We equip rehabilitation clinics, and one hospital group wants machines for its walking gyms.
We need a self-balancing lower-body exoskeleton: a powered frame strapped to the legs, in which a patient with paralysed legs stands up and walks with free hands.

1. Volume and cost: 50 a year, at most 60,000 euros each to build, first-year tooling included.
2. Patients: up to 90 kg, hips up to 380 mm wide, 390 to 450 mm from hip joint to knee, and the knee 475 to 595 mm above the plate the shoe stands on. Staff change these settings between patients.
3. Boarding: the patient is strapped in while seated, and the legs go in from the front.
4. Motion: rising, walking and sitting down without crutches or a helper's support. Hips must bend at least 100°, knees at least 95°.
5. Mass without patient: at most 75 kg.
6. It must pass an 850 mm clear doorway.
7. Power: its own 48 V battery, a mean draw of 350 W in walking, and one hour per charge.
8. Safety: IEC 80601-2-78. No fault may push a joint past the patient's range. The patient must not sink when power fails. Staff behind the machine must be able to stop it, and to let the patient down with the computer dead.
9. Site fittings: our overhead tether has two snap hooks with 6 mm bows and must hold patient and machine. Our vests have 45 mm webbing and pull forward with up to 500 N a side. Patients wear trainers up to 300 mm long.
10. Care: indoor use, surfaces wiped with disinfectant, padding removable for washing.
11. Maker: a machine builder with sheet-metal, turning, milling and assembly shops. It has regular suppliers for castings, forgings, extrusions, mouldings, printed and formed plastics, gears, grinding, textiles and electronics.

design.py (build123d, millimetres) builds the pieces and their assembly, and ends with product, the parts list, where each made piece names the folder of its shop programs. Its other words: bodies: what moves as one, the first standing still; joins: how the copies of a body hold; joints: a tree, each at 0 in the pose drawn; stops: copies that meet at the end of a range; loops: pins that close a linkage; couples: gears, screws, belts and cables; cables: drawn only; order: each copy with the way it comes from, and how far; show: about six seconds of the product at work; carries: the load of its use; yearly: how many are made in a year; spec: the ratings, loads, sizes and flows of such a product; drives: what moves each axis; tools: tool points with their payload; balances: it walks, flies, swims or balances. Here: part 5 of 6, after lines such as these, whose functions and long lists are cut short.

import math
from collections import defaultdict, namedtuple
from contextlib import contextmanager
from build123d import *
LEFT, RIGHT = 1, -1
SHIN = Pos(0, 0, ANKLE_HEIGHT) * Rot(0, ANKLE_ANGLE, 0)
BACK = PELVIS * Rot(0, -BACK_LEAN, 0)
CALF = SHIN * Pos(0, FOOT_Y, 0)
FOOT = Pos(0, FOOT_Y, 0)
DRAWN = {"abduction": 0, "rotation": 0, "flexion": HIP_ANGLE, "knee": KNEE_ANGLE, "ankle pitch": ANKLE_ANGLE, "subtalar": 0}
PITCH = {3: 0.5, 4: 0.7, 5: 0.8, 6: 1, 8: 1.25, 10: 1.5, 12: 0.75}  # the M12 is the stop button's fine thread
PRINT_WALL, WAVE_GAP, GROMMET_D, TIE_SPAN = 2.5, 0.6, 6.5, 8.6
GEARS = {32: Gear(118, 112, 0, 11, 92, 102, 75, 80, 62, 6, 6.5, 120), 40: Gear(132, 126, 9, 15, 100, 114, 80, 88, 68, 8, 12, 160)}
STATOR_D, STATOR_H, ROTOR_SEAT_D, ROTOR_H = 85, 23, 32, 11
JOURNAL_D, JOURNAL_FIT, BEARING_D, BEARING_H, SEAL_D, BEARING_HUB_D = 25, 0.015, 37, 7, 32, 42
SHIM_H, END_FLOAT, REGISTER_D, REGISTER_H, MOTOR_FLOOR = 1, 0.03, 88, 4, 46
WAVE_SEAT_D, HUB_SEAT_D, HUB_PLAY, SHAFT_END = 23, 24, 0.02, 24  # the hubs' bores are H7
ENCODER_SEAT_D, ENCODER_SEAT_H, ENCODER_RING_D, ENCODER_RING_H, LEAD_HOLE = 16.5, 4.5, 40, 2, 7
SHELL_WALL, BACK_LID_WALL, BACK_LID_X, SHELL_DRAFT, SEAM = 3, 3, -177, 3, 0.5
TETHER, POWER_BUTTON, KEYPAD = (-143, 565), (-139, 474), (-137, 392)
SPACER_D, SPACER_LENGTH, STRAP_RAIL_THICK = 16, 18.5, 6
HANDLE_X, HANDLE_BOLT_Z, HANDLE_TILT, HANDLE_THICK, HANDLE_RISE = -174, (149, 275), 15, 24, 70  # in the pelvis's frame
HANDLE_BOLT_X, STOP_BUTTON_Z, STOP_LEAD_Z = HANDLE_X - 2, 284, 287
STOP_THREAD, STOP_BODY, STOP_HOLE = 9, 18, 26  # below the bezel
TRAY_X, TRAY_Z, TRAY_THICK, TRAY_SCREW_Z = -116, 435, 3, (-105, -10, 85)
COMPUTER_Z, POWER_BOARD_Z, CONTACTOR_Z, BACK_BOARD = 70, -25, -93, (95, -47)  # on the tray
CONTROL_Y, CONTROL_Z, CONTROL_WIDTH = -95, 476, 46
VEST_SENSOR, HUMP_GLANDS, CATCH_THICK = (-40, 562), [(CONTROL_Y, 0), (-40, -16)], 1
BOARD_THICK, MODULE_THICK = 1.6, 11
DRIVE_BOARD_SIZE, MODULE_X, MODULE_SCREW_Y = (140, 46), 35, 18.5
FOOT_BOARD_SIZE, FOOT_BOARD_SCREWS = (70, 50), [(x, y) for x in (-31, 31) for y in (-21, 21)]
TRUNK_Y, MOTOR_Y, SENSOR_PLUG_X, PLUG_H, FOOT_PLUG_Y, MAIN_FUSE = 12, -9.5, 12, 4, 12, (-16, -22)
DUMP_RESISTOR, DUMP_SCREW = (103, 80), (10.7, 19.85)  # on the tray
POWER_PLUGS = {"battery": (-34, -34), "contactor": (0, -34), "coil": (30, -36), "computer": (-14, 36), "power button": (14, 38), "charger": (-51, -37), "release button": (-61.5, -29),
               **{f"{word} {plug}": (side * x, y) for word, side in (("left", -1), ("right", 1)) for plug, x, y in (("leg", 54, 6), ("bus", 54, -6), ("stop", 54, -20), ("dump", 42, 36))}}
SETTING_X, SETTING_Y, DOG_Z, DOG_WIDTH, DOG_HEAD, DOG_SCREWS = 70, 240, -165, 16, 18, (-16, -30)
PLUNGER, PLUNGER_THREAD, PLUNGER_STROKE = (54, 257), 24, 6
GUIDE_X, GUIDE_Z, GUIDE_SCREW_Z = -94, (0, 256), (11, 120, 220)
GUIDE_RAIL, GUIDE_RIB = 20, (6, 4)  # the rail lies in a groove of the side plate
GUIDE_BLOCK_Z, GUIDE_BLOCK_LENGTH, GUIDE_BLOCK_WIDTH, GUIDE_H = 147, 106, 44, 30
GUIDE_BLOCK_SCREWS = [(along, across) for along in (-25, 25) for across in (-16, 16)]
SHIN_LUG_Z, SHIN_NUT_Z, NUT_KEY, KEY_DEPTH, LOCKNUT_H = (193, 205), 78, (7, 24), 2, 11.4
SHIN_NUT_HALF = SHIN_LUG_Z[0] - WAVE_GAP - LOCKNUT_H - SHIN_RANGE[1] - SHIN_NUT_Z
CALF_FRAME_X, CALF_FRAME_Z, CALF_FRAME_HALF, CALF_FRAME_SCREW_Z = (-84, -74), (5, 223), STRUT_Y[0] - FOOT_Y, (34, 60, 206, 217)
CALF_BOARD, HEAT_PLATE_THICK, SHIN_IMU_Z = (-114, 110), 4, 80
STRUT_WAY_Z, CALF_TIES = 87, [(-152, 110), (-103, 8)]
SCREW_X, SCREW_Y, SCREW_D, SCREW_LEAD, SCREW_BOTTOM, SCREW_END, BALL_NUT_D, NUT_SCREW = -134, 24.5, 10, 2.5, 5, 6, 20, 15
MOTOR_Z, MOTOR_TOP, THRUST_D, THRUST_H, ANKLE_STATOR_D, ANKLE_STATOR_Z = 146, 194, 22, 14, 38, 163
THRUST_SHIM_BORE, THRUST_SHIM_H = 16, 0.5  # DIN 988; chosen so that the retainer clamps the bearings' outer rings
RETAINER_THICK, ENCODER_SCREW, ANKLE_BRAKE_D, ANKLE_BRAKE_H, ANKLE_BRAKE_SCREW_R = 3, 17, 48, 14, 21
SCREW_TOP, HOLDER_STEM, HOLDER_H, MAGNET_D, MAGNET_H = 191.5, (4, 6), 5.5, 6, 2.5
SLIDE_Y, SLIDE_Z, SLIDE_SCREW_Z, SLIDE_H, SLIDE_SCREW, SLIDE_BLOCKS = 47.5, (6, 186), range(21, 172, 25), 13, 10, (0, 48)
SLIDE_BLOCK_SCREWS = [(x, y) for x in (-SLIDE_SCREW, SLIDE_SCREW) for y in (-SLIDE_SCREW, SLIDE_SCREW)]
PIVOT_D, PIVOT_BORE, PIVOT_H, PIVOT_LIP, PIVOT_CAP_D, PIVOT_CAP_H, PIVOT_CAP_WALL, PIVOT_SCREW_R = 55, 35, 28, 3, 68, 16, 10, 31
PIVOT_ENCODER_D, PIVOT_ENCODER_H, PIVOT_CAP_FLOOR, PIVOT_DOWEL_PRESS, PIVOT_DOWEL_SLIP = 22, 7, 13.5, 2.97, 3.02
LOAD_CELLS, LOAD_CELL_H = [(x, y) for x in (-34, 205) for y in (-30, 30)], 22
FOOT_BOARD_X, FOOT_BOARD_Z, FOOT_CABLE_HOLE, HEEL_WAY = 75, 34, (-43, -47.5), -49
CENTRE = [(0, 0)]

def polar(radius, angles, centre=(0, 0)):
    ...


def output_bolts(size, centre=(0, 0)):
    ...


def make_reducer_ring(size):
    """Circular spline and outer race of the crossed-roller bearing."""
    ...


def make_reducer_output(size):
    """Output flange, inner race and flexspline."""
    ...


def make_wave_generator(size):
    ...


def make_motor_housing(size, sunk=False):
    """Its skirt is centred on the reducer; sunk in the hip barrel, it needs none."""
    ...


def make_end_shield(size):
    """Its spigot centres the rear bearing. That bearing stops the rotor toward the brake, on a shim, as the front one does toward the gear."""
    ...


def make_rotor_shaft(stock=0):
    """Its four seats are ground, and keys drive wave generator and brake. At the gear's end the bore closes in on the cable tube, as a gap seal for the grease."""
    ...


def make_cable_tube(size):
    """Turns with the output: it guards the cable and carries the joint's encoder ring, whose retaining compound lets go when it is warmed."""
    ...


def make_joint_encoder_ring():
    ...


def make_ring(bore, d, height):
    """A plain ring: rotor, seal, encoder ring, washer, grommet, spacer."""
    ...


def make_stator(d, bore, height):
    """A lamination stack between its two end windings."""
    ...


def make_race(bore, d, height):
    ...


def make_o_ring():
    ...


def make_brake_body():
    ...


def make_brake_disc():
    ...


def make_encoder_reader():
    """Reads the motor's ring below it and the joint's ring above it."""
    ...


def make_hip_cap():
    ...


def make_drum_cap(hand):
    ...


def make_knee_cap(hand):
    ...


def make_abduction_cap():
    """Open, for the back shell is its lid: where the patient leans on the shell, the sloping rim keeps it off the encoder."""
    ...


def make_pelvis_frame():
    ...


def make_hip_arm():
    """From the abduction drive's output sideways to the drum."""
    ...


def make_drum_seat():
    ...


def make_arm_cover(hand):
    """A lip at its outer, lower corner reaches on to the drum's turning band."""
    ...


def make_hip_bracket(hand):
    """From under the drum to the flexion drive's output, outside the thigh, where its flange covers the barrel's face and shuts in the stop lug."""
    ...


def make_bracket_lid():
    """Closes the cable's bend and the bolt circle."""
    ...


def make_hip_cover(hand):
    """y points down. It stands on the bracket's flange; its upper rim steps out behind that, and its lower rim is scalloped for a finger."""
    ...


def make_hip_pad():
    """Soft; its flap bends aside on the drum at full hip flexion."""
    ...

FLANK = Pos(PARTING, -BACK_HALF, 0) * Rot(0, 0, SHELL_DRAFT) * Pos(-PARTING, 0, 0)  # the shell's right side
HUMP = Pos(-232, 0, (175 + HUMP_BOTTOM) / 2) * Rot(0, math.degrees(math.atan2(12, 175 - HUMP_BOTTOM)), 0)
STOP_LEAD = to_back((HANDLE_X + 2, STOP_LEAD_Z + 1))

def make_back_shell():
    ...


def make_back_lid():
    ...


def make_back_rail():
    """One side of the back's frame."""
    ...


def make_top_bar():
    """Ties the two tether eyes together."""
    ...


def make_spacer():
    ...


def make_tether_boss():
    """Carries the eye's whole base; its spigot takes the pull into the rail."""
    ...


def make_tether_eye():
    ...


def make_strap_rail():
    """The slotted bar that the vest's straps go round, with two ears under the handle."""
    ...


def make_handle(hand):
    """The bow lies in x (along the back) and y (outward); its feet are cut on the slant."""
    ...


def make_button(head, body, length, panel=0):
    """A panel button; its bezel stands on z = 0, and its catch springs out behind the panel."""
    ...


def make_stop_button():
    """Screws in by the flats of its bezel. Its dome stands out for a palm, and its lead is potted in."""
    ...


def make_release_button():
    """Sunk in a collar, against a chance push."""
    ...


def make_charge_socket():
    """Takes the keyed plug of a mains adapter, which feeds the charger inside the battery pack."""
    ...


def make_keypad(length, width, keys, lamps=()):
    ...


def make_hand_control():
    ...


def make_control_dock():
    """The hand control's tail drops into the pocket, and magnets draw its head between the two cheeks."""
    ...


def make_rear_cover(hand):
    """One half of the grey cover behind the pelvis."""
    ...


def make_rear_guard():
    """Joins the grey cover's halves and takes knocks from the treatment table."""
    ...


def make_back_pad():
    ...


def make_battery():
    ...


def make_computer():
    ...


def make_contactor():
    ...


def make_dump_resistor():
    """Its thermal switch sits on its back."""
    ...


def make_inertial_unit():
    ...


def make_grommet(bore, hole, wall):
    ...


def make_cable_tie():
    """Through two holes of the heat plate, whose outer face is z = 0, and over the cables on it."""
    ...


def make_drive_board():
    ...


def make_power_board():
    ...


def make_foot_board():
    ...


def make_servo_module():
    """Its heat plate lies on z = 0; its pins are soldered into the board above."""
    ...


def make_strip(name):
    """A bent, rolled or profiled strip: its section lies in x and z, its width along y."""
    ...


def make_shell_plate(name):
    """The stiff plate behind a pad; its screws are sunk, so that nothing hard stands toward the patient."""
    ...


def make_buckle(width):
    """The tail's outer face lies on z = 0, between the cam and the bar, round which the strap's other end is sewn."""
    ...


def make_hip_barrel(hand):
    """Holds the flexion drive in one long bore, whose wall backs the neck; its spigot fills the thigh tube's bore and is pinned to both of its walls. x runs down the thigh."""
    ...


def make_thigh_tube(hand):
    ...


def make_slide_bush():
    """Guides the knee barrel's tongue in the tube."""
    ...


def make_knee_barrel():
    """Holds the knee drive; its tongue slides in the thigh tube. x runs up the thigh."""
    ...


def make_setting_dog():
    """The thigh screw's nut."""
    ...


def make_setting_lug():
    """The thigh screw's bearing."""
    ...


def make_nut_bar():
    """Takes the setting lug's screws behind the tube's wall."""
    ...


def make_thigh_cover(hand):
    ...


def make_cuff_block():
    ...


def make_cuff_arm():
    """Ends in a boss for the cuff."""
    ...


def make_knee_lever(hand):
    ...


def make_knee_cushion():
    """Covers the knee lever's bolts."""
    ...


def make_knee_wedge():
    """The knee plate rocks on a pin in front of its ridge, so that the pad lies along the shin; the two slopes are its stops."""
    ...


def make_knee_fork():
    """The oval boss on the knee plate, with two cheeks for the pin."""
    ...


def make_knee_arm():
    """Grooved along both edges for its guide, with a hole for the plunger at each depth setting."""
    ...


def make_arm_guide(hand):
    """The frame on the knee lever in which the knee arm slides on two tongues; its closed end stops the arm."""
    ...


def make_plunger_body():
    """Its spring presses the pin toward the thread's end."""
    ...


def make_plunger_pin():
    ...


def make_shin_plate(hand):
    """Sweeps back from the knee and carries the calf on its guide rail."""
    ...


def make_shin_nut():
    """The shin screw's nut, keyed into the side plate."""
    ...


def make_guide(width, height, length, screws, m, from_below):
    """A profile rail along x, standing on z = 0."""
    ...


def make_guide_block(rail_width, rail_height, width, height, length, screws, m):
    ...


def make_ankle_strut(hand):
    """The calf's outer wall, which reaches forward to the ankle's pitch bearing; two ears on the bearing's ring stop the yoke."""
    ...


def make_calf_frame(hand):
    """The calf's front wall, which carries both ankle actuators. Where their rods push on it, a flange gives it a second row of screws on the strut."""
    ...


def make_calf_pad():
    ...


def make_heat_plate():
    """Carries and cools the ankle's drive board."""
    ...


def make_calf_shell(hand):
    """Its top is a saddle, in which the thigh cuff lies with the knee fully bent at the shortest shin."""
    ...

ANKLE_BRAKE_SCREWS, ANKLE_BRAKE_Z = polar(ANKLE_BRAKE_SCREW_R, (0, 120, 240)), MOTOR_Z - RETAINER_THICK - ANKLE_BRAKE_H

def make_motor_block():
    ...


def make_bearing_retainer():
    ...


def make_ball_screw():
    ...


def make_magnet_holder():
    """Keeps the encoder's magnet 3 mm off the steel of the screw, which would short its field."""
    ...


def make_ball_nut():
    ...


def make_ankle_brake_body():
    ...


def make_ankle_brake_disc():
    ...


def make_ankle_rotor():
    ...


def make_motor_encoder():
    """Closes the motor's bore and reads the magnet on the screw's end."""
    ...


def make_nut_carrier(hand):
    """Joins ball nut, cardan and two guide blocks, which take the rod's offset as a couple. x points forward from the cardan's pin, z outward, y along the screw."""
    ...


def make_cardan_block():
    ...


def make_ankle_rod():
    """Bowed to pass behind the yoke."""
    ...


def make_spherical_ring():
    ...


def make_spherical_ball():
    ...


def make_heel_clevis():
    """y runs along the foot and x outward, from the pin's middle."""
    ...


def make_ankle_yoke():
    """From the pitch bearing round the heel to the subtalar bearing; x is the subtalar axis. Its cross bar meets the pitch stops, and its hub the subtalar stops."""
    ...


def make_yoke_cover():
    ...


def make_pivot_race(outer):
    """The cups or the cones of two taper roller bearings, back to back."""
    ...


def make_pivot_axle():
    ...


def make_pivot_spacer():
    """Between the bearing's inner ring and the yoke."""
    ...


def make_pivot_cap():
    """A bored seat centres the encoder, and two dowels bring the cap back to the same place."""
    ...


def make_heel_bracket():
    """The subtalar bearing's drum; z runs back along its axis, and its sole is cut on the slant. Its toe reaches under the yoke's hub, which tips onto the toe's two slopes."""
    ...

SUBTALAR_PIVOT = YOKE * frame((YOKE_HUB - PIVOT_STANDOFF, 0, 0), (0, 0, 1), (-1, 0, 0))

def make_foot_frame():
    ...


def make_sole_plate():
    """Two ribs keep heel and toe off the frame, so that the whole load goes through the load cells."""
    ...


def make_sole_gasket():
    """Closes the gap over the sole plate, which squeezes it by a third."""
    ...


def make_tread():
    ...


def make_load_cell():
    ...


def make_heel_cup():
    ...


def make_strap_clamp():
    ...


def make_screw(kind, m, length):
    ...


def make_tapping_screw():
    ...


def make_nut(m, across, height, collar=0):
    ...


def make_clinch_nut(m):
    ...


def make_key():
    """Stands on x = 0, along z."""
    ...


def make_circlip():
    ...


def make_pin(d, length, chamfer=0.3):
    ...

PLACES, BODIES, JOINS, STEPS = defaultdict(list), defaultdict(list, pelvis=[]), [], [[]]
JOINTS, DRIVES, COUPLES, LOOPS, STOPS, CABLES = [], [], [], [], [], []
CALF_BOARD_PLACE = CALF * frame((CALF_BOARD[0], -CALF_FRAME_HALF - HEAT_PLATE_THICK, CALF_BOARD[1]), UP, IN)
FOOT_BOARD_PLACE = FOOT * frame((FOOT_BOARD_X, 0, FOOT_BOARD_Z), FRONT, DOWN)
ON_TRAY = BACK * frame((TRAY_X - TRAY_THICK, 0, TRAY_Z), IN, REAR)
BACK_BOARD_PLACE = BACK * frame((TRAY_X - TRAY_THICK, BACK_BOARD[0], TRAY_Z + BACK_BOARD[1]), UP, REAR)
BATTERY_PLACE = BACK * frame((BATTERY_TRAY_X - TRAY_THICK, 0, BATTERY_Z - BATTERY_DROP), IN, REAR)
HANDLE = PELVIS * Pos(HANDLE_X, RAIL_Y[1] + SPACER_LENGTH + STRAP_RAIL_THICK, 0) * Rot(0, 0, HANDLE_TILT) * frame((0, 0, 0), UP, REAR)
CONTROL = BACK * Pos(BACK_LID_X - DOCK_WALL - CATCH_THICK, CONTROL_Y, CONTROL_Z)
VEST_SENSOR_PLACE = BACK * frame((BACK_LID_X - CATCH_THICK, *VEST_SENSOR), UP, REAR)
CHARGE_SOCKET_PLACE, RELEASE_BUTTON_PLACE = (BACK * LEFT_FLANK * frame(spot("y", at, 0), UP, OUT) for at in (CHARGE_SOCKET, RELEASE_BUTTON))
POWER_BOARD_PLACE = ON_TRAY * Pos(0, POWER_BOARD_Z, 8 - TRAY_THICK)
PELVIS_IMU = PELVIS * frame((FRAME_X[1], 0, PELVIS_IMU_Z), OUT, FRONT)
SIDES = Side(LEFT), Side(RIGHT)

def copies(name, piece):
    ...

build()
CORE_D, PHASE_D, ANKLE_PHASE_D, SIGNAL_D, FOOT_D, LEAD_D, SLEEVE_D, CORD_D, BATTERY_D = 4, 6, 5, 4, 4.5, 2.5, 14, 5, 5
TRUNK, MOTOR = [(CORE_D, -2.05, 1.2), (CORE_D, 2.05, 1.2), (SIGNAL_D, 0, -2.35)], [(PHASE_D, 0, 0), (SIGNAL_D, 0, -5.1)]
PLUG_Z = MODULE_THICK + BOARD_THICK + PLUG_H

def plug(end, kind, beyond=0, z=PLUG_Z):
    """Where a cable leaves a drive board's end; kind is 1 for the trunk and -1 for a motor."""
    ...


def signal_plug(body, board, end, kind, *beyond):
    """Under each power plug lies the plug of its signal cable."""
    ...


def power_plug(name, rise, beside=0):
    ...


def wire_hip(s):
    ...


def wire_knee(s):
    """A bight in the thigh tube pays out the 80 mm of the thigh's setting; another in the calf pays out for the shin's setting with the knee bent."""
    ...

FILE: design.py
def wire_ankle(s):
    calf, top = ("lower shin", CALF_BOARD_PLACE), ANKLE_STATOR_Z + 25
    lead = lambda side, z: (SCREW_X + 14, side * SCREW_Y, z)
    sensor = lambda x: (*calf, (x, DRIVE_BOARD_SIZE[1] / 2 + 13 - x / 4, PLUG_Z), (x, DRIVE_BOARD_SIZE[1] / 2, PLUG_Z))
    s.cable(ANKLE_PHASE_D, ("lower shin", CALF, lead(1, top), lead(1, 211), (-113, -10, 212), (-112, -58, 214)), (*calf, plug(1, -1, 30), plug(1, -1)))
    s.cable(ANKLE_PHASE_D, ("lower shin", CALF, lead(-1, top), lead(-1, 211), (-153.4, -68.6, 211), (-153.4, -68.6, 16)), (*calf, plug(-1, -1, 24), plug(-1, -1)))
    encoder = lambda side: ((SCREW_X - 10, side * SCREW_Y, MOTOR_TOP + 7.5), (SCREW_X - 16, side * SCREW_Y - 6, MOTOR_TOP + 7.5))
    brake = lambda side: ((*polar(ANKLE_BRAKE_D / 2, [205], (SCREW_X, side * SCREW_Y))[0], ANKLE_BRAKE_Z + 7), (-160.3, side * SCREW_Y - 19, ANKLE_BRAKE_Z + 7))
    s.cable(LEAD_D, ("lower shin", CALF, *encoder(1), (-146, -2, 203), (-146, -60, 203)), signal_plug(*calf, 1, -1, 22, 0))
    s.cable(LEAD_D, ("lower shin", CALF, *brake(1), (-160.3, -74, ANKLE_BRAKE_Z + 9), (-150, -74, 192)), signal_plug(*calf, 1, -1, 12, 0))
    s.cable(LEAD_D, ("lower shin", CALF, *encoder(-1), (-149.4, -67.5, 202), (-149.4, -67.5, 24)), signal_plug(*calf, -1, -1, 16, 0))
    s.cable(LEAD_D, ("lower shin", CALF, *brake(-1), (-158, -74, 128), (-158, -74, 28)), signal_plug(*calf, -1, -1, 12, 0))
    s.cable(LEAD_D, ("lower shin", CALF, (CALF_FRAME_X[1] - 12, 0, SHIN_IMU_Z), (-97, 0, SHIN_IMU_Z), (-97, 0, 203), (-97, -54, 203), (-110, -72, 224), (-147, -86, 210)), sensor(SENSOR_PLUG_X))
    s.cable(LEAD_D, ("lower shin", SHIN, (0, 169, 11), (0, 169, 46), (-38, 179, 72), (-52, 179, STRUT_WAY_Z), (-100, 179, STRUT_WAY_Z), (-100, 179, 200), (-94, 166, 218), (-94, 62, 220), (-118, 38, 228), (-154, 31, 205)),
            sensor(-SENSOR_PLUG_X))
    end = lambda way, y, beyond=0: (way * (FOOT_BOARD_SIZE[0] / 2 + beyond), y, BOARD_THICK + 2)
    s.cable(FOOT_D, signal_plug(*calf, -1, 1, 0, 8), ("lower shin", CALF, (CALF_TIES[1][0], -68.3, 15), (CALF_TIES[1][0], -68.3, -8)),
            ("foot", FOOT, (-95, -86, 112), (-44, -70, 104), (*FOOT_CABLE_HOLE, 76), (*FOOT_CABLE_HOLE, 15), (-4, -50, 15), (10, -26, 29), (16, 0, 30)), ("foot", FOOT_BOARD_PLACE, end(-1, 0, 6), end(-1, 0)))
    s.cable(LEAD_D, ("foot", SUBTALAR_PIVOT, (-11, 0, PIVOT_H + 8), (HEEL_WAY - 20, 0, PIVOT_H + 8)), ("foot", FOOT, (-20, 0, 20), (0, 4, 31), (28, 34, 34), (100, 34, 34), (130, 20, 35)),
            ("foot", FOOT_BOARD_PLACE, end(1, 0, 10), end(1, 0)))
    for x, y in LOAD_CELLS:
        way = 1 if x > FOOT_BOARD_X else -1
        s.cable(LEAD_D, ("foot", FOOT, (x - way * 14, y, 24), (x - way * 30, y, 24)), ("foot", FOOT_BOARD_PLACE, end(way, -math.copysign(FOOT_PLUG_Y, y), 10), end(way, -math.copysign(FOOT_PLUG_Y, y))))


def wire_back(left, right):
    s, computer = left, TRAY_Z + COMPUTER_Z - 45
    to_computer = lambda y: ("pelvis", BACK, (-167, y, computer - 34), (-143, y, computer - 12), (-143, y, computer))
    for x, finish in ((-3.6, "black rubber"), (3.6, "red rubber")):
        s.cable(BATTERY_D, ("pelvis", BATTERY_PLACE, (x - 30, 76, 58), (x - 30, 100, 58)), ("pelvis", BACK, (-166, 34 - x, 334)), power_plug("battery", 40, x), finish=finish)
    s.cable(FOOT_D, ("pelvis", CHARGE_SOCKET_PLACE, (0, 0, -16), (0, 0, -44)), ("pelvis", BACK, (-160, 122, 335), (-150, 100, 302)), ("pelvis", BATTERY_PLACE, (-41, 100, 55), (-41, 76, 55)))
    s.cable(LEAD_D, ("pelvis", CHARGE_SOCKET_PLACE, (-4, 0, -16), (-4, 0, -38)), ("pelvis", BACK, (-156, 100, 373)), power_plug("charger", 30))
    s.cable(LEAD_D, ("pelvis", RELEASE_BUTTON_PLACE, (0, 0, -18), (0, 0, -25)), ("pelvis", BACK, (-157, 136, 474), (-158, 128, 402), (-158, 90, 384)), power_plug("release button", 32))
    s.cable(LEAD_D, ("pelvis", BATTERY_PLACE, (-23, 76, 55), (-23, 98, 55)), ("pelvis", BACK, (-169, 22, 326), (-170, 22, 380)), to_computer(24))
    for x, finish in ((-10, "red rubber"), (10, "orange rubber")):
        s.cable(BATTERY_D, ("pelvis", ON_TRAY, (x, CONTACTOR_Z + 3, 43), (x, CONTACTOR_Z + 16, 43)), ("pelvis", POWER_BOARD_PLACE, *[(x * 0.36, POWER_PLUGS["contactor"][1], z) for z in (38, BOARD_THICK + 10)]), finish=finish)
    s.cable(LEAD_D, ("pelvis", ON_TRAY, (19, CONTACTOR_Z + 6, 28), (30, CONTACTOR_Z + 10, 28)), power_plug("coil", 22))
    s.cable(FOOT_D, ("pelvis", BACK, (-150, 14, computer)), power_plug("computer", 25))
    s.cable(LEAD_D, ("pelvis", BACK * FLANK, (POWER_BUTTON[0], 18, POWER_BUTTON[1]), (POWER_BUTTON[0], 25, POWER_BUTTON[1])), ("pelvis", BACK, (-157, -136, 474), (-157, -75, 448)), power_plug("power button", 32))
    s.cable(LEAD_D, ("pelvis", BACK * FLANK, (KEYPAD[0], 0, KEYPAD[1]), (KEYPAD[0], 12, KEYPAD[1])), ("pelvis", BACK, (-152, -143, 392), (-154, -122, 392), (-170, -66, 392)), to_computer(-66))
    s.cable(LEAD_D, ("pelvis", PELVIS_IMU, (0, 12, 4), (0, 30, 4)), ("pelvis", BACK, (-167, -18, 126), (-170, -26, 300)), to_computer(-28))
    s.cable(LEAD_D, ("pelvis", CONTROL, (-27.5, 0, -80), (-18.5, 0, -80)))
    hump = lambda at, *xs: ("pelvis", BACK * HUMP, *[(x, *at) for x in xs])
    s.cable(CORD_D, ("pelvis", CONTROL, (-18, 0, -83), (-11, 0, -112)), ("pelvis", BACK, (-200, CONTROL_Y, 283), (-222, CONTROL_Y, 200)), hump(HUMP_GLANDS[0], -25, 16),
            ("pelvis", BACK, (-166, -60, 150), (-166, -56, 300)), to_computer(-56))
    s.cable(CORD_D, ("pelvis", VEST_SENSOR_PLACE, (0, 0, 8), (0, 0, 22)), ("pelvis", BACK, (-221, -40, 510), (-224, -40, 330), (-245, -40, 225)), hump(HUMP_GLANDS[1], -29, 20),
            ("pelvis", BACK, (-166, -40, 135), (-166, -38, 300)), to_computer(-36))
    for side in (left, right):
        back, bus = ("pelvis", BACK_BOARD_PLACE), power_plug("left bus", 28)
        side.bundle(TRUNK, signal_plug(*back, 1, 1, 0, 15), bus, (*back, plug(1, 1), plug(1, 1, 15)), ("pelvis", BACK, (-168, 112, 473), (-168, 112, 436), (-168, 88, 416)), power_plug("left leg", 42))
        for end, corners in ((-1, [(-150, 84, 486)]), (1, [(-146, 124, 550), (-146, 122, 490), (-156, 84, 486)])):
            tag = (-127, DUMP_RESISTOR[0], TRAY_Z + DUMP_RESISTOR[1] + end * 33)
            side.cable(LEAD_D, ("pelvis", BACK, tag, (-146, *tag[1:]), *corners), power_plug("left dump", 36, end * 1.5))
        switch = TRAY_Z + DUMP_RESISTOR[1] - 8
        side.cable(LEAD_D, ("pelvis", BACK, *[(TRAY_X - TRAY_THICK - 18, DUMP_RESISTOR[0], switch - drop) for drop in (0, 12)], (-156, 84, 492)), power_plug("left dump", 40))
        side.cable(LEAD_D, ("pelvis", HANDLE, (STOP_LEAD_Z, HANDLE_RISE - STOP_BODY, 0), (STOP_LEAD_Z, -2, 0)), ("pelvis", BACK, (STOP_LEAD[0], 152, STOP_LEAD[1]), (-152, 152, 362), (-152, 110, 366)), power_plug("left stop", 27))


for leg_side in SIDES:
    wire_hip(leg_side)
    wire_knee(leg_side)
    wire_ankle(leg_side)
wire_back(*SIDES)


# ---- What each piece is
DARK, BLACK, ANODISED, STEEL = "#3b3d42 plastic", "#1d1e21 plastic", "#3b3d42 anodised aluminium", "steel"
PADDING, WEB, SHEET = "#1b1c1f fabric", "#303236 fabric", "aluminium 5052-H32"
STANDARDS = {"Cap": "ISO4762", "Button": "ISO7380", "Countersunk": "ISO10642", "Dowel": "ISO2338"}


def made(name, material, finish, **words):
    return name, {"folder": name.lower().replace(" ", "_"), "material": material, "finish": finish, **words}


def bought(name, what, finish=None, grams=None, **words):
    return name, {"bought": what, **({"finish": finish} if finish else {}), **({"grams": grams} if grams else {}), **words}


def threads(m, centres, start, end):
    return [{"male": False, "d": m, "pitch": PITCH[m], "from": [x, y, start], "to": [x, y, end]} for x, y in centres]


PIECES = dict([
    bought("Reducer ring 32", "lightweight strain wave reducer size 32, 120:1, with crossed-roller output bearing and seal, input bore 23 H7 with keyway", STEEL, 1150),
    bought("Reducer output 32", "lightweight strain wave reducer size 32, 120:1, with crossed-roller output bearing and seal, input bore 23 H7 with keyway", STEEL, 700, threads=threads(GEARS[32].output_m, output_bolts(32), 0, 15)),
    bought("Wave generator 32", "lightweight strain wave reducer size 32, 120:1, with crossed-roller output bearing and seal, input bore 23 H7 with keyway", STEEL, 350),
    made("Motor housing 32", "aluminium 6061-T6", ANODISED),
    made("Hip motor housing", "aluminium 6061-T6", ANODISED),
    made("End shield 32", "aluminium 6061-T6", ANODISED),
    made("Cable tube 32", "aluminium 6061-T6", "aluminium"),
    bought("Reducer ring 40", "lightweight strain wave reducer size 40, 160:1, with crossed-roller output bearing and seal, input bore 23 H7 with keyway", STEEL, 1850),
    bought("Reducer output 40", "lightweight strain wave reducer size 40, 160:1, with crossed-roller output bearing and seal, input bore 23 H7 with keyway", STEEL, 1120, threads=threads(GEARS[40].output_m, output_bolts(40), 0, 18)),
    bought("Wave generator 40", "lightweight strain wave reducer size 40, 160:1, with crossed-roller output bearing and seal, input bore 23 H7 with keyway", STEEL, 530),
    made("Motor housing 40", "aluminium 6061-T6", ANODISED),
    made("End shield 40", "aluminium 6061-T6", ANODISED),
    made("Cable tube 40", "aluminium 6061-T6", "aluminium"),
    made("Rotor shaft", "alloy steel 42CrMo4", "blackened steel"),
    bought("Joint stator", "frameless brushless motor 85 x 23, 48 V 500 W, 3500 rpm, 1.25 N m rated, 4 N m peak", "copper", 300),
    bought("Joint rotor", "frameless brushless motor 85 x 23, 48 V 500 W, 3500 rpm, 1.25 N m rated, 4 N m peak", STEEL, 105),
    bought("Motor bearing outer", "BEARING 6805"),
    bought("Motor bearing inner", "BEARING 6805"),
    bought("Bearing shim", "shim ring 33 x 36.8 x 1, chosen in steps of 0.02 for an end float of 0.02 to 0.05", STEEL, material="spring steel"),
    bought("Key 3x3x8", "parallel key DIN 6885 A 3 x 3 x 8", STEEL, material="steel C45"),
    bought("Circlip 23", "circlip DIN 471 23 x 1.2", "blackened steel", material="spring steel", flexible=True),
    bought("Shaft seal", "radial shaft seal 25 x 32 x 4 NBR", "black rubber", 3, material="rubber NBR"),
    bought("O ring", "ORING 90x1.5"),
    bought("Brake body", "spring-applied brake 58 x 10, 48 V 8 W, 2.5 N m, bore 24 H7 with keyway", "blackened steel", 130),
    bought("Brake disc", "spring-applied brake 58 x 10, 48 V 8 W, 2.5 N m, bore 24 H7 with keyway", STEEL, 28),
    bought("Motor encoder ring", "magnetic encoder ring 24 H7 x 40", BLACK, 9),
    bought("Joint encoder ring", "absolute magnetic encoder ring 16.5 H7 x 40, with hub", BLACK, 11),
    bought("Encoder reader", "dual encoder read head 58, 5 V, 19 bit", "green plastic", 10),
    made("Hip cap", "PA12", DARK),
    made("Abduction cap", "PA12", DARK),
    made("Drum cap left", "PA12", DARK),
    made("Drum cap right", "PA12", DARK),
    made("Knee cap left", "PA12", DARK),
    made("Knee cap right", "PA12", DARK),
    made("Pelvis frame", "aluminium 7075-T6", ANODISED),
    made("Hip arm", "aluminium 7075-T6", ANODISED),
    made("Drum seat", "aluminium 7075-T6", ANODISED),
    made("Arm cover left", "PA12", DARK),
    made("Arm cover right", "PA12", DARK),
    made("Hip bracket left", "aluminium 7075-T6", ANODISED),
    made("Hip bracket right", "aluminium 7075-T6", ANODISED),
    made("Bracket lid", SHEET, ANODISED),
    made("Hip cover left", "PA12", DARK),
    made("Hip cover right", "PA12", DARK),
    made("Hip pad", "fabric", PADDING),
    made("Back shell", "ABS V0", DARK),
    made("Back lid", "ABS V0", DARK),
    made("Back rail", "aluminium 6061-T6", "aluminium"),
    made("Top bar", "aluminium 6061-T6", "aluminium"),
    made("Spacer", "aluminium 7075-T6", ANODISED),
    made("Tether boss", "aluminium 7075-T6", ANODISED),
    bought("Tether eye", "swivel lifting eye M10, 450 kg, stainless", "dark grey paint", 80, threads=[{"male": True, "d": 10, "pitch": PITCH[10], "from": [0, 0, 0], "to": [0, 0, -45]}]),
    made("Strap rail", "aluminium 6061-T6", "#1d1e21 anodised aluminium"),
    made("Handle left", "aluminium 6061-T6", "#2f6be0 paint"),
    made("Handle right", "aluminium 6061-T6", "#2f6be0 paint"),
    bought("Stop button", "domed push button M12 x 0.75 with potted lead, momentary, two normally closed contacts, 24 V 1 A", "#d8263a plastic", 10, threads=[{"male": True, "d": 12, "pitch": PITCH[12], "from": [0, 0, 0], "to": [0, 0, -STOP_THREAD]}]),
    bought("Release button", "guarded push button 16 mm, momentary, snap-in, 60 V 5 A", "#e0b020 plastic", 13),
    bought("Power button", "latching lit push button 16 mm, snap-in, 60 V 3 A", "#e4e8e6 plastic", 12),
    bought("Charge socket", "charging socket 16 mm, three poles, snap-in, 60 V 5 A", BLACK, 9),
    bought("Keypad", "membrane keypad, three keys and charge lamps, 5 V", "#7c8090 plastic", 5),
    bought("Control keys", "membrane keypad, three keys, 5 V", "#7c8090 plastic", 3),
    made("Hand control", "PA12", BLACK),
    made("Control dock", "PA12", BLACK),
    bought("Control magnet", "MAGNET 12x3"),
    bought("Magnet plate", "self-adhesive steel disc 20 x 1 for magnets", "blackened steel", 2, material="steel DC01"),
    bought("Vest sensor", "inertial sensor for the vest, 5 V, with magnet", BLACK, 9),
    made("Rear cover left", "PA12", "#8b8c8c paint"),
    made("Rear cover right", "PA12", "#8b8c8c paint"),
    made("Rear guard", SHEET, ANODISED),
    made("Back pad", "fabric", PADDING),
    bought("Battery", "lithium-ion battery pack 48 V 450 Wh 40 A, with built-in charger, protection board, thermistor, current shunt and CAN port", "#2b4f9e plastic", 2700),
    bought("Computer", "fanless real-time computer 12 V 15 W with three CAN FD ports and wireless", "aluminium", 450),
    bought("Contactor", "DC contactor 60 V 50 A with mirror contact, coil 24 V 3 W", BLACK, 130),
    bought("Dump resistor", "wirewound resistor in aluminium case, 15 ohm 50 W, with thermal switch that opens at 100 C", "gold", 35),
    bought("Inertial unit", "inertial measurement unit, six axes, 5 V", "orange plastic", 8),
    bought("Cord grommet", "cable grommet 5 in 9", "black rubber", 1, material="rubber EPDM"),
    bought("Blind grommet", "blind grommet for a hole of 9", "black rubber", 1, material="rubber EPDM"),
    bought("Lead grommet", "cable grommet sleeve 4 in 6.5 x 6", "black rubber", material="rubber EPDM"),
    bought("Pivot grommet", "cable grommet sleeve 4 in 6.5 x 10", "black rubber", material="rubber EPDM"),
    bought("Cable tie", "cable tie 2.5 wide", BLACK, material="PA6"),
    made("Drive board", "FR4", "green plastic"),
    made("Power board", "FR4", "green plastic"),
    made("Foot board", "FR4", "green plastic"),
    bought("Servo module", "solder-in servo drive module 48 V 15 A, 30 A peak, with CAN FD and safe torque off", "gold", 22),
    made("Electronics tray", SHEET, "aluminium"),
    made("Battery tray", SHEET, "aluminium"),
    made("Hip barrel left", "aluminium 7075-T6", ANODISED),
    made("Hip barrel right", "aluminium 7075-T6", ANODISED),
    made("Thigh tube left", "aluminium 6061-T6", ANODISED),
    made("Thigh tube right", "aluminium 6061-T6", ANODISED),
    made("Slide bush", "acetal (POM)", BLACK),
    made("Knee barrel", "aluminium 7075-T6", ANODISED),
    made("Setting dog", "phosphor bronze", "bronze", threads=threads(10, [(SETTING_X, 0)], -DOG_HEAD / 2, DOG_HEAD / 2)),
    made("Setting lug", "aluminium 7075-T6", ANODISED),
    made("Nut bar", "stainless steel 304", "stainless steel"),
    made("Thigh cover left", "PA12", DARK),
    made("Thigh cover right", "PA12", DARK),
    made("Cuff block", "aluminium 6061-T6", ANODISED),
    made("Cuff arm", "aluminium 6061-T6", ANODISED),
    made("Cuff shell", SHEET, "#1d1e21 anodised aluminium"),
    made("Cuff pad", "fabric", PADDING),
    made("Thigh strap", "fabric", WEB),
    bought("Thigh buckle", "cam buckle clip for 45 mm webbing", "#55575c plastic", 18),
    bought("Foot buckle", "cam buckle clip for 38 mm webbing", "#d8263a plastic", 14),
    bought("Knee buckle", "cam buckle clip for 38 mm webbing, black", "#55575c plastic", 14),
    bought("Ankle buckle", "cam buckle clip for 38 mm webbing, black", "#55575c plastic", 14),
    made("Knee lever left", "aluminium 7075-T6", ANODISED),
    made("Knee lever right", "aluminium 7075-T6", ANODISED),
    made("Knee cushion", "fabric", PADDING),
    made("Arm guide left", "aluminium 7075-T6", ANODISED),
    made("Arm guide right", "aluminium 7075-T6", ANODISED),
    bought("Plunger body", "indexing plunger M10, pin 6, spring-loaded, with knob", "stainless steel", 30, threads=[{"male": True, "d": 10, "pitch": PITCH[10], "from": [0, 0, 0], "to": [0, 0, PLUNGER_THREAD]}]),
    bought("Plunger pin", "indexing plunger M10, pin 6, spring-loaded, with knob", "dark grey paint", 16),
    made("Knee wedge", "aluminium 6061-T6", "aluminium"),
    made("Knee fork", "aluminium 6061-T6", ANODISED),
    made("Knee arm", "aluminium 6061-T6", ANODISED),
    made("Knee plate", SHEET, ANODISED),
    made("Knee pad", "fabric", PADDING),
    made("Knee band", "fabric", WEB),
    made("Shin plate left", "aluminium 7075-T6", ANODISED),
    made("Shin plate right", "aluminium 7075-T6", ANODISED),
    made("Shin nut", "phosphor bronze", "bronze", threads=[{"male": False, "d": 10, "pitch": PITCH[10], "from": [0, -SHIN_NUT_HALF, 0], "to": [0, SHIN_NUT_HALF, 0]}]),
    bought("Guide rail", "roller linear guide size 20, long block 44 x 30 x 106, 830 N m static, rail 256 tapped to order", STEEL, 660, threads=threads(6, [(z - GUIDE_Z[0], 0) for z in GUIDE_SCREW_Z], 0, 12)),
    bought("Guide block", "roller linear guide size 20, long block 44 x 30 x 106, 830 N m static, rail 256 tapped to order", STEEL, 480, threads=threads(5, GUIDE_BLOCK_SCREWS, GUIDE_H, GUIDE_H - 8.5)),
    bought("Slide rail", "miniature linear guide size 12, two blocks, rail 180", STEEL, 117),
    bought("Slide block", "miniature linear guide size 12, two blocks, rail 180", STEEL, 54, threads=threads(3, SLIDE_BLOCK_SCREWS, SLIDE_H, SLIDE_H - 5)),
    made("Ankle strut left", "aluminium 7075-T6", ANODISED),
    made("Ankle strut right", "aluminium 7075-T6", ANODISED),
    made("Calf frame left", "aluminium 7075-T6", ANODISED),
    made("Calf frame right", "aluminium 7075-T6", ANODISED),
    made("Calf pad", "fabric", PADDING),
    made("Heat plate", SHEET, "aluminium"),
    made("Calf shell left", "PA12", DARK),
    made("Calf shell right", "PA12", DARK),
    made("Motor block", "aluminium 6061-T6", "aluminium"),
    made("Bearing retainer", SHEET, "aluminium"),
    bought("Ball screw", "ball screw 10 x 2.5 with flanged nut and wipers, ends machined", STEEL, 100, threads=[{"male": True, "d": 8, "pitch": PITCH[8], "from": [0, 0, low], "to": [0, 0, high]} for low, high in ((SCREW_BOTTOM, SCREW_BOTTOM + SCREW_END), (MOTOR_TOP - 11, SCREW_TOP))]),
    bought("Ball nut", "ball screw 10 x 2.5 with flanged nut and wipers, ends machined", STEEL, 65),
    bought("Thrust bearing outer", "paired angular-contact bearing 8 x 22 x 14", STEEL, 17),
    bought("Thrust bearing inner", "paired angular-contact bearing 8 x 22 x 14", STEEL, 8),
    bought("Thrust shim", "shim ring DIN 988 16 x 22 x 0.5, chosen in steps of 0.05 so that the bearings stand 0.02 to 0.07 proud of their seat", STEEL, material="spring steel"),
    bought("Ankle stator", "frameless brushless motor 38 x 25, 48 V 150 W, 6200 rpm, 0.23 N m rated, 0.75 N m peak", "copper", 85),
    bought("Ankle rotor", "frameless brushless motor 38 x 25, 48 V 150 W, 6200 rpm, 0.23 N m rated, 0.75 N m peak", STEEL, 35),
    bought("Ankle brake body", "spring-applied brake 48 x 14, 48 V 7 W, 0.62 N m, bore 10 H7 with keyway", "blackened steel", 108),
    bought("Ankle brake disc", "spring-applied brake 48 x 14, 48 V 7 W, 0.62 N m, bore 10 H7 with keyway", STEEL, 14),
    bought("Ankle motor encoder", "on-axis magnetic motor encoder 43 x 43, 5 V, 14 bit", BLACK, 14),
    bought("Encoder magnet", "MAGNET 6x2.5"),
    made("Magnet holder", "aluminium 6061-T6", "aluminium"),
    made("Nut carrier left", "aluminium 7075-T6", "aluminium"),
    made("Nut carrier right", "aluminium 7075-T6", "aluminium"),
    made("Cardan block", "phosphor bronze", "bronze"),
    made("Ankle rod", "aluminium 7075-T6", "aluminium"),
    bought("Spherical bearing ring", "spherical plain bearing 6 x 19 with misalignment spacers", STEEL, 6),
    bought("Spherical bearing ball", "spherical plain bearing 6 x 19 with misalignment spacers", STEEL, 14),
    made("Heel clevis", "aluminium 7075-T6", "#6d7076 anodised aluminium"),
    made("Ankle yoke", "aluminium 7075-T6", ANODISED),
    made("Yoke cover", SHEET, ANODISED),
    bought("Pivot bearing outer", "matched pair of taper roller bearings 35 x 55 x 28, back to back, greased and shielded", STEEL, 105),
    bought("Pivot bearing inner", "matched pair of taper roller bearings 35 x 55 x 28, back to back, greased and shielded", STEEL, 140),
    made("Pivot axle", "aluminium 7075-T6", "aluminium"),
    made("Pivot spacer", "aluminium 7075-T6", "aluminium"),
    made("Pivot cap", "aluminium 6061-T6", ANODISED),
    bought("Pivot encoder", "absolute magnetic encoder 22 mm, 14 bit, supply and logic 3.3 V or 5 V", BLACK, 6),
    made("Heel bracket", "aluminium 7075-T6", ANODISED),
    made("Foot frame", "aluminium 7075-T6", "#4a4c50 anodised aluminium"),
    made("Sole plate", "aluminium 7075-T6", ANODISED),
    made("Sole gasket", "foam", "#1b1c1f rubber"),
    made("Tread", "rubber", "#3566b8 rubber"),
    bought("Load cell", "strain-gauge load cell 28 x 22, 2 kN, 350 ohm", STEEL, 55, threads=threads(6, CENTRE, 0, 9.5) + threads(6, CENTRE, LOAD_CELL_H, LOAD_CELL_H - 9.5)),
    made("Heel cup", "PA12", BLACK),
    made("Strap clamp", SHEET, ANODISED),
    made("Instep strap", "fabric", WEB),
    made("Instep buckle strap", "fabric", WEB),
    made("Forefoot strap", "fabric", WEB),
    made("Forefoot buckle strap", "fabric", WEB),
    made("Ankle strap", "fabric", WEB),
    made("Ankle buckle strap", "fabric", WEB),
    made("Ankle pad", "fabric", PADDING),
    made("Instep pad", "fabric", PADDING),
    bought("Setting screw M10x150", "fully threaded socket cap screw M10 x 150", "blackened steel", material="bolt steel 23MnB4", threads=[{"male": True, "d": 10, "pitch": PITCH[10], "from": [0, 0, 0], "to": [0, 0, -150]}]),
    bought("Setting screw M10x200", "fully threaded socket cap screw M10 x 200", "blackened steel", material="bolt steel 23MnB4", threads=[{"male": True, "d": 10, "pitch": PITCH[10], "from": [0, 0, 0], "to": [0, 0, -200]}]),
    bought("Locknut M10", "ISO7040 M10"),
    bought("Wave washer M10", "DIN137 M10"),
    bought("Clinch nut M4", "CLINCH M4"),
    bought("Clinch nut M5", "CLINCH M5"),
    bought("Thin nut M8", "ISO4035 M8"),
    bought("Standoff M3x8", "STANDOFF M3x8"),
    bought("Tapping screw 3.5x13", "TAPPING 3.5x13", "blackened steel"),
    *[bought(name, f"{STANDARDS[name.split()[0]]} {name.split()[-1]}", "blackened steel" if name.startswith("Cap") else "steel" if name.startswith("Dowel") else "zinc steel") for name in PLACES if name.split()[0] in STANDARDS],
])

if __name__ == "__main__":
    assembly = Compound(children=[
        *copies("Reducer ring 32", make_reducer_ring(32)),  # Reducer ring 32
        *copies("Reducer output 32", make_reducer_output(32)),  # Reducer output 32
        *copies("Wave generator 32", make_wave_generator(32)),  # Wave generator 32
        *copies("Motor housing 32", make_motor_housing(32)),  # Motor housing 32
        *copies("Hip motor housing", make_motor_housing(32, sunk=True)),  # Hip motor housing
        *copies("End shield 32", make_end_shield(32)),  # End shield 32
        *copies("Cable tube 32", make_cable_tube(32)),  # Cable tube 32
        *copies("Reducer ring 40", make_reducer_ring(40)),  # Reducer ring 40
        *copies("Reducer output 40", make_reducer_output(40)),  # Reducer output 40
        *copies("Wave generator 40", make_wave_generator(40)),  # Wave generator 40
        *copies("Motor housing 40", make_motor_housing(40)),  # Motor housing 40
        *copies("End shield 40", make_end_shield(40)),  # End shield 40
        *copies("Cable tube 40", make_cable_tube(40)),  # Cable tube 40
        *copies("Rotor shaft", make_rotor_shaft()),  # Rotor shaft
        *copies("Joint stator", make_stator(STATOR_D, 53, STATOR_H)),  # Joint stator
        *copies("Joint rotor", make_ring(ROTOR_SEAT_D + 0.05, 52, ROTOR_H)),  # Joint rotor
        *copies("Motor bearing outer", make_race(28.9, BEARING_D, BEARING_H)),  # Motor bearing outer
        *copies("Motor bearing inner", make_ring(JOURNAL_D, 28.8, BEARING_H)),  # Motor bearing inner
        *copies("Bearing shim", make_ring(33, 36.8, SHIM_H)),  # Bearing shim
        *copies("Key 3x3x8", make_key()),  # Key 3x3x8
        *copies("Circlip 23", make_circlip()),  # Circlip 23
        *copies("Shaft seal", make_ring(JOURNAL_D - 0.02, SEAL_D + 0.04, 4)),  # Shaft seal
        *copies("O ring", make_o_ring()),  # O ring
        *copies("Brake body", make_brake_body()),  # Brake body
        *copies("Brake disc", make_brake_disc()),  # Brake disc
        *copies("Motor encoder ring", make_ring(HUB_SEAT_D, ENCODER_RING_D, ENCODER_RING_H)),  # Motor encoder ring
        *copies("Joint encoder ring", make_joint_encoder_ring()),  # Joint encoder ring
        *copies("Encoder reader", make_encoder_reader()),  # Encoder reader
        *copies("Hip cap", make_hip_cap()),  # Hip cap
        *copies("Abduction cap", make_abduction_cap()),  # Abduction cap
        *copies("Drum cap left", make_drum_cap(LEFT)),  # Drum cap left
        *copies("Drum cap right", make_drum_cap(RIGHT)),  # Drum cap right
        *copies("Knee cap left", make_knee_cap(LEFT)),  # Knee cap left
        *copies("Knee cap right", make_knee_cap(RIGHT)),  # Knee cap right
        *copies("Pelvis frame", make_pelvis_frame()),  # Pelvis frame
        *copies("Hip arm", make_hip_arm()),  # Hip arm
        *copies("Drum seat", make_drum_seat()),  # Drum seat
        *copies("Arm cover left", make_arm_cover(LEFT)),  # Arm cover left
        *copies("Arm cover right", make_arm_cover(RIGHT)),  # Arm cover right
        *copies("Hip bracket left", make_hip_bracket(LEFT)),  # Hip bracket left
        *copies("Hip bracket right", make_hip_bracket(RIGHT)),  # Hip bracket right
        *copies("Bracket lid", make_bracket_lid()),  # Bracket lid
        *copies("Hip cover left", make_hip_cover(LEFT)),  # Hip cover left
        *copies("Hip cover right", make_hip_cover(RIGHT)),  # Hip cover right
        *copies("Hip pad", make_hip_pad()),  # Hip pad
        *copies("Back shell", make_back_shell()),  # Back shell
        *copies("Back lid", make_back_lid()),  # Back lid
        *copies("Back rail", make_back_rail()),  # Back rail
        *copies("Top bar", make_top_bar()),  # Top bar
        *copies("Spacer", make_spacer()),  # Spacer
        *copies("Tether boss", make_tether_boss()),  # Tether boss
        *copies("Tether eye", make_tether_eye()),  # Tether eye
        *copies("Strap rail", make_strap_rail()),  # Strap rail
        *copies("Handle left", make_handle(LEFT)),  # Handle left
        *copies("Handle right", make_handle(RIGHT)),  # Handle right
        *copies("Stop button", make_stop_button()),  # Stop button
        *copies("Release button", make_release_button()),  # Release button
        *copies("Power button", make_button(22, 16.2, 18, SHELL_WALL)),  # Power button
        *copies("Charge socket", make_charge_socket()),  # Charge socket
        *copies("Keypad", make_keypad(110, 34, (-18, 10, 38), [-40])),  # Keypad
        *copies("Control keys", make_keypad(64, 26, (-19, 0, 19))),  # Control keys
        *copies("Hand control", make_hand_control()),  # Hand control
        *copies("Control dock", make_control_dock()),  # Control dock
        *copies("Control magnet", make_pin(12, 3)),  # Control magnet
        *copies("Magnet plate", make_pin(20, CATCH_THICK)),  # Magnet plate
        *copies("Vest sensor", make_pin(20, 8, 1.5)),  # Vest sensor
        *copies("Rear cover left", make_rear_cover(LEFT)),  # Rear cover left
        *copies("Rear cover right", make_rear_cover(RIGHT)),  # Rear cover right
        *copies("Rear guard", make_rear_guard()),  # Rear guard
        *copies("Back pad", make_back_pad()),  # Back pad
        *copies("Battery", make_battery()),  # Battery
        *copies("Computer", make_computer()),  # Computer
        *copies("Contactor", make_contactor()),  # Contactor
        *copies("Dump resistor", make_dump_resistor()),  # Dump resistor
        *copies("Inertial unit", make_inertial_unit()),  # Inertial unit
        *copies("Cord grommet", make_grommet(5.5, 9, BACK_LID_WALL)),  # Cord grommet
        *copies("Blind grommet", make_grommet(0, 9, BACK_LID_WALL)),  # Blind grommet
        *copies("Lead grommet", make_ring(4, GROMMET_D + 0.1, STRAP_RAIL_THICK)),  # Lead grommet
        *copies("Pivot grommet", make_ring(4, GROMMET_D + 0.1, PIVOT_CAP_WALL)),  # Pivot grommet
        *copies("Cable tie", make_cable_tie()),  # Cable tie
        *copies("Drive board", make_drive_board()),  # Drive board
        *copies("Power board", make_power_board()),  # Power board
        *copies("Foot board", make_foot_board()),  # Foot board
        *copies("Servo module", make_servo_module()),  # Servo module

        *copies("Electronics tray", make_strip("electronics tray")),  # Electronics tray
        *copies("Battery tray", make_strip("battery tray")),  # Battery tray
        *copies("Hip barrel left", make_hip_barrel(LEFT)),  # Hip barrel left
        *copies("Hip barrel right", make_hip_barrel(RIGHT)),  # Hip barrel right
        *copies("Thigh tube left", make_thigh_tube(LEFT)),  # Thigh tube left
        *copies("Thigh tube right", make_thigh_tube(RIGHT)),  # Thigh tube right
        *copies("Slide bush", make_slide_bush()),  # Slide bush
        *copies("Knee barrel", make_knee_barrel()),  # Knee barrel
        *copies("Setting dog", make_setting_dog()),  # Setting dog
        *copies("Setting lug", make_setting_lug()),  # Setting lug
        *copies("Nut bar", make_nut_bar()),  # Nut bar
        *copies("Thigh cover left", make_thigh_cover(LEFT)),  # Thigh cover left
        *copies("Thigh cover right", make_thigh_cover(RIGHT)),  # Thigh cover right
        *copies("Cuff block", make_cuff_block()),  # Cuff block
        *copies("Cuff arm", make_cuff_arm()),  # Cuff arm
        *copies("Cuff shell", make_shell_plate("cuff shell")),  # Cuff shell
        *copies("Cuff pad", make_strip("cuff pad")),  # Cuff pad
        *copies("Thigh strap", make_strip("thigh strap")),  # Thigh strap
        *copies("Thigh buckle", make_buckle(45)),  # Thigh buckle
        *copies("Foot buckle", make_buckle(38)),  # Foot buckle
        *copies("Knee buckle", make_buckle(38)),  # Knee buckle
        *copies("Ankle buckle", make_buckle(38)),  # Ankle buckle
        *copies("Knee lever left", make_knee_lever(LEFT)),  # Knee lever left
        *copies("Knee lever right", make_knee_lever(RIGHT)),  # Knee lever right
        *copies("Knee cushion", make_knee_cushion()),  # Knee cushion
        *copies("Arm guide left", make_arm_guide(LEFT)),  # Arm guide left
        *copies("Arm guide right", make_arm_guide(RIGHT)),  # Arm guide right
        *copies("Plunger body", make_plunger_body()),  # Plunger body
        *copies("Plunger pin", make_plunger_pin()),  # Plunger pin
        *copies("Knee wedge", make_knee_wedge()),  # Knee wedge
        *copies("Knee fork", make_knee_fork()),  # Knee fork
        *copies("Knee arm", make_knee_arm()),  # Knee arm
        *copies("Knee plate", make_shell_plate("knee plate")),  # Knee plate
        *copies("Knee pad", make_strip("knee pad")),  # Knee pad
        *copies("Knee band", make_strip("knee band")),  # Knee band
        *copies("Shin plate left", make_shin_plate(LEFT)),  # Shin plate left
        *copies("Shin plate right", make_shin_plate(RIGHT)),  # Shin plate right
        *copies("Shin nut", make_shin_nut()),  # Shin nut
        *copies("Guide rail", make_guide(GUIDE_RAIL, GUIDE_RAIL, GUIDE_Z[1] - GUIDE_Z[0], [z - GUIDE_Z[0] for z in GUIDE_SCREW_Z], 6, True)),  # Guide rail
        *copies("Guide block", make_guide_block(GUIDE_RAIL, GUIDE_RAIL, GUIDE_BLOCK_WIDTH, GUIDE_H, GUIDE_BLOCK_LENGTH, GUIDE_BLOCK_SCREWS, 5)),  # Guide block
        *copies("Slide rail", make_guide(12, 8, SLIDE_Z[1] - SLIDE_Z[0], [z - SLIDE_Z[0] for z in SLIDE_SCREW_Z], 3, False)),  # Slide rail
        *copies("Slide block", make_guide_block(12, 8, 27, SLIDE_H, 45, SLIDE_BLOCK_SCREWS, 3)),  # Slide block
        *copies("Ankle strut left", make_ankle_strut(LEFT)),  # Ankle strut left
        *copies("Ankle strut right", make_ankle_strut(RIGHT)),  # Ankle strut right
        *copies("Calf frame left", make_calf_frame(LEFT)),  # Calf frame left
        *copies("Calf frame right", make_calf_frame(RIGHT)),  # Calf frame right
        *copies("Calf pad", make_calf_pad()),  # Calf pad
        *copies("Heat plate", make_heat_plate()),  # Heat plate
        *copies("Calf shell left", make_calf_shell(LEFT)),  # Calf shell left
        *copies("Calf shell right", make_calf_shell(RIGHT)),  # Calf shell right
        *copies("Motor block", make_motor_block()),  # Motor block
        *copies("Bearing retainer", make_bearing_retainer()),  # Bearing retainer
        *copies("Ball screw", make_ball_screw()),  # Ball screw
        *copies("Ball nut", make_ball_nut()),  # Ball nut
        *copies("Thrust bearing outer", make_race(13.1, THRUST_D, THRUST_H)),  # Thrust bearing outer
        *copies("Thrust bearing inner", make_ring(8, 13, THRUST_H)),  # Thrust bearing inner
        *copies("Thrust shim", make_ring(THRUST_SHIM_BORE, THRUST_D - 0.1, THRUST_SHIM_H)),  # Thrust shim
        *copies("Ankle stator", make_stator(ANKLE_STATOR_D, 20.8, 25)),  # Ankle stator
        *copies("Ankle rotor", make_ankle_rotor()),  # Ankle rotor
        *copies("Ankle brake body", make_ankle_brake_body()),  # Ankle brake body
        *copies("Ankle brake disc", make_ankle_brake_disc()),  # Ankle brake disc
        *copies("Ankle motor encoder", make_motor_encoder()),  # Ankle motor encoder
        *copies("Encoder magnet", make_pin(MAGNET_D, MAGNET_H)),  # Encoder magnet
        *copies("Magnet holder", make_magnet_holder()),  # Magnet holder
        *copies("Nut carrier left", make_nut_carrier(LEFT)),  # Nut carrier left
        *copies("Nut carrier right", make_nut_carrier(RIGHT)),  # Nut carrier right
        *copies("Cardan block", make_cardan_block()),  # Cardan block
        *copies("Ankle rod", make_ankle_rod()),  # Ankle rod
        *copies("Spherical bearing ring", make_spherical_ring()),  # Spherical bearing ring
        *copies("Spherical bearing ball", make_spherical_ball()),  # Spherical bearing ball
        *copies("Heel clevis", make_heel_clevis()),  # Heel clevis
        *copies("Ankle yoke", make_ankle_yoke()),  # Ankle yoke
        *copies("Yoke cover", make_yoke_cover()),  # Yoke cover
        *copies("Pivot bearing outer", make_pivot_race(True)),  # Pivot bearing outer
        *copies("Pivot bearing inner", make_pivot_race(False)),  # Pivot bearing inner
        *copies("Pivot axle", make_pivot_axle()),  # Pivot axle
        *copies("Pivot spacer", make_pivot_spacer()),  # Pivot spacer
        *copies("Pivot cap", make_pivot_cap()),  # Pivot cap
        *copies("Pivot encoder", make_pin(PIVOT_ENCODER_D, PIVOT_ENCODER_H)),  # Pivot encoder
        *copies("Heel bracket", make_heel_bracket()),  # Heel bracket
        *copies("Foot frame", make_foot_frame()),  # Foot frame
        *copies("Sole plate", make_sole_plate()),  # Sole plate
        *copies("Sole gasket", make_sole_gasket()),  # Sole gasket
        *copies("Tread", make_tread()),  # Tread
        *copies("Load cell", make_load_cell()),  # Load cell
        *copies("Heel cup", make_heel_cup()),  # Heel cup
        *copies("Strap clamp", make_strap_clamp()),  # Strap clamp
        *copies("Instep strap", make_strip("instep strap")),  # Instep strap
        *copies("Instep buckle strap", make_strip("instep buckle strap")),  # Instep buckle strap
        *copies("Forefoot strap", make_strip("forefoot strap")),  # Forefoot strap
        *copies("Forefoot buckle strap", make_strip("forefoot buckle strap")),  # Forefoot buckle strap
        *copies("Ankle strap", make_strip("ankle strap")),  # Ankle strap
        *copies("Ankle buckle strap", make_strip("ankle buckle strap")),  # Ankle buckle strap
        *copies("Ankle pad", make_strip("ankle pad")),  # Ankle pad
        *copies("Instep pad", make_strip("instep pad")),  # Instep pad
        *copies("Setting screw M10x150", make_screw("Cap", 10, 150)),  # Setting screw M10x150
        *copies("Setting screw M10x200", make_screw("Cap", 10, 200)),  # Setting screw M10x200
        *copies("Locknut M10", make_nut(10, 16, LOCKNUT_H, 3)),  # Locknut M10
        *copies("Wave washer M10", make_ring(10.5, 20, 0.5)),  # Wave washer M10
        *copies("Clinch nut M4", make_clinch_nut(4)),  # Clinch nut M4
        *copies("Clinch nut M5", make_clinch_nut(5)),  # Clinch nut M5
        *copies("Thin nut M8", make_nut(8, 13, 4)),  # Thin nut M8
        *copies("Standoff M3x8", make_ring(3, 4.2, 8)),  # Standoff M3x8
        *copies("Tapping screw 3.5x13", make_tapping_screw()),  # Tapping screw 3.5x13
        *copies("Button screw M3x8", make_screw("Button", 3, 8)),  # Button screw M3x8
        *copies("Button screw M3x20", make_screw("Button", 3, 20)),  # Button screw M3x20
        *copies("Button screw M4x8", make_screw("Button", 4, 8)),  # Button screw M4x8
        *copies("Button screw M4x10", make_screw("Button", 4, 10)),  # Button screw M4x10
        *copies("Button screw M4x16", make_screw("Button", 4, 16)),  # Button screw M4x16
        *copies("Button screw M5x10", make_screw("Button", 5, 10)),  # Button screw M5x10
        *copies("Button screw M5x12", make_screw("Button", 5, 12)),  # Button screw M5x12
        *copies("Button screw M5x25", make_screw("Button", 5, 25)),  # Button screw M5x25
        *copies("Button screw M6x16", make_screw("Button", 6, 16)),  # Button screw M6x16
        *copies("Button screw M6x20", make_screw("Button", 6, 20)),  # Button screw M6x20
        *copies("Button screw M6x25", make_screw("Button", 6, 25)),  # Button screw M6x25
        *copies("Button screw M6x35", make_screw("Button", 6, 35)),  # Button screw M6x35
        *copies("Cap screw M3x6", make_screw("Cap", 3, 6)),  # Cap screw M3x6
        *copies("Cap screw M3x8", make_screw("Cap", 3, 8)),  # Cap screw M3x8
        *copies("Cap screw M3x10", make_screw("Cap", 3, 10)),  # Cap screw M3x10
        *copies("Cap screw M3x12", make_screw("Cap", 3, 12)),  # Cap screw M3x12
        *copies("Cap screw M3x16", make_screw("Cap", 3, 16)),  # Cap screw M3x16
        *copies("Cap screw M3x20", make_screw("Cap", 3, 20)),  # Cap screw M3x20
        *copies("Cap screw M3x25", make_screw("Cap", 3, 25)),  # Cap screw M3x25
        *copies("Cap screw M4x10", make_screw("Cap", 4, 10)),  # Cap screw M4x10
        *copies("Cap screw M5x12", make_screw("Cap", 5, 12)),  # Cap screw M5x12
        *copies("Cap screw M5x16", make_screw("Cap", 5, 16)),  # Cap screw M5x16
        *copies("Cap screw M5x20", make_screw("Cap", 5, 20)),  # Cap screw M5x20
        *copies("Cap screw M5x75", make_screw("Cap", 5, 75)),  # Cap screw M5x75
        *copies("Cap screw M5x80", make_screw("Cap", 5, 80)),  # Cap screw M5x80
        *copies("Cap screw M6x16", make_screw("Cap", 6, 16)),  # Cap screw M6x16
        *copies("Cap screw M6x20", make_screw("Cap", 6, 20)),  # Cap screw M6x20
        *copies("Cap screw M8x18", make_screw("Cap", 8, 18)),  # Cap screw M8x18
        *copies("Cap screw M8x25", make_screw("Cap", 8, 25)),  # Cap screw M8x25
        *copies("Cap screw M8x35", make_screw("Cap", 8, 35)),  # Cap screw M8x35
        *copies("Cap screw M8x45", make_screw("Cap", 8, 45)),  # Cap screw M8x45
        *copies("Countersunk screw M4x12", make_screw("Countersunk", 4, 12)),  # Countersunk screw M4x12
        *copies("Countersunk screw M4x16", make_screw("Countersunk", 4, 16)),  # Countersunk screw M4x16
        *copies("Countersunk screw M5x20", make_screw("Countersunk", 5, 20)),  # Countersunk screw M5x20
        *copies("Countersunk screw M6x12", make_screw("Countersunk", 6, 12)),  # Countersunk screw M6x12
        *copies("Countersunk screw M6x20", make_screw("Countersunk", 6, 20)),  # Countersunk screw M6x20
        *copies("Countersunk screw M6x25", make_screw("Countersunk", 6, 25)),  # Countersunk screw M6x25
        *copies("Dowel 3x10", make_pin(3, 10)),  # Dowel 3x10
        *copies("Dowel 5x22", make_pin(5, 22)),  # Dowel 5x22
        *copies("Dowel 6x12", make_pin(6, 12)),  # Dowel 6x12
        *copies("Dowel 6x16", make_pin(6, 16)),  # Dowel 6x16
        *copies("Dowel 6x24", make_pin(6, 24)),  # Dowel 6x24
        *copies("Dowel 6x40", make_pin(6, 40)),  # Dowel 6x40
        *copies("Dowel 8x16", make_pin(8, 16)),  # Dowel 8x16
        *copies("Dowel 8x20", make_pin(8, 20)),  # Dowel 8x20
    ])

PATIENT_KG = 90


def stance(seconds, left, right):
    """Each leg's abduction, rotation, flexion, knee, ankle pitch and subtalar angle, counted from standing straight."""
    return {"move": {s.name(axis): angle - DRAWN[axis] for s, leg in zip(SIDES, (left, right)) for axis, angle in zip(DRAWN, leg)}, "seconds": seconds}


SHOW = [
    stance(1.5, (0, 0, 10, 12, 5, 0), (0, 0, 10, 12, 5, 0)),
    stance(0.9, (8, 4, 50, 70, 14, 8), (-3, 0, 10, 12, 5, -4)),
    stance(0.8, (3, 4, 28, 15, -6, 0), (0, 0, -2, 14, 16, 0)),
    stance(0.9, (-3, 0, 10, 12, 5, -4), (8, 4, 50, 70, 14, 8)),
    stance(0.8, (0, 0, -2, 14, 16, 0), (3, 4, 28, 15, -6, 0)),
    stance(1.1, (0, 0, 10, 12, 5, 0), (0, 0, 10, 12, 5, 0)),
]

product = {
    "name": "Self-balancing lower-body exoskeleton",
    "yearly": 50,
    "balances": True,
    "pieces": PIECES,
    "bodies": BODIES,
    "joins": JOINS,  # screws in metal and the locknuts also get thread locker
    "joints": JOINTS,
    "drives": DRIVES,
    "couples": COUPLES,
    "loops": LOOPS,
    "stops": STOPS,
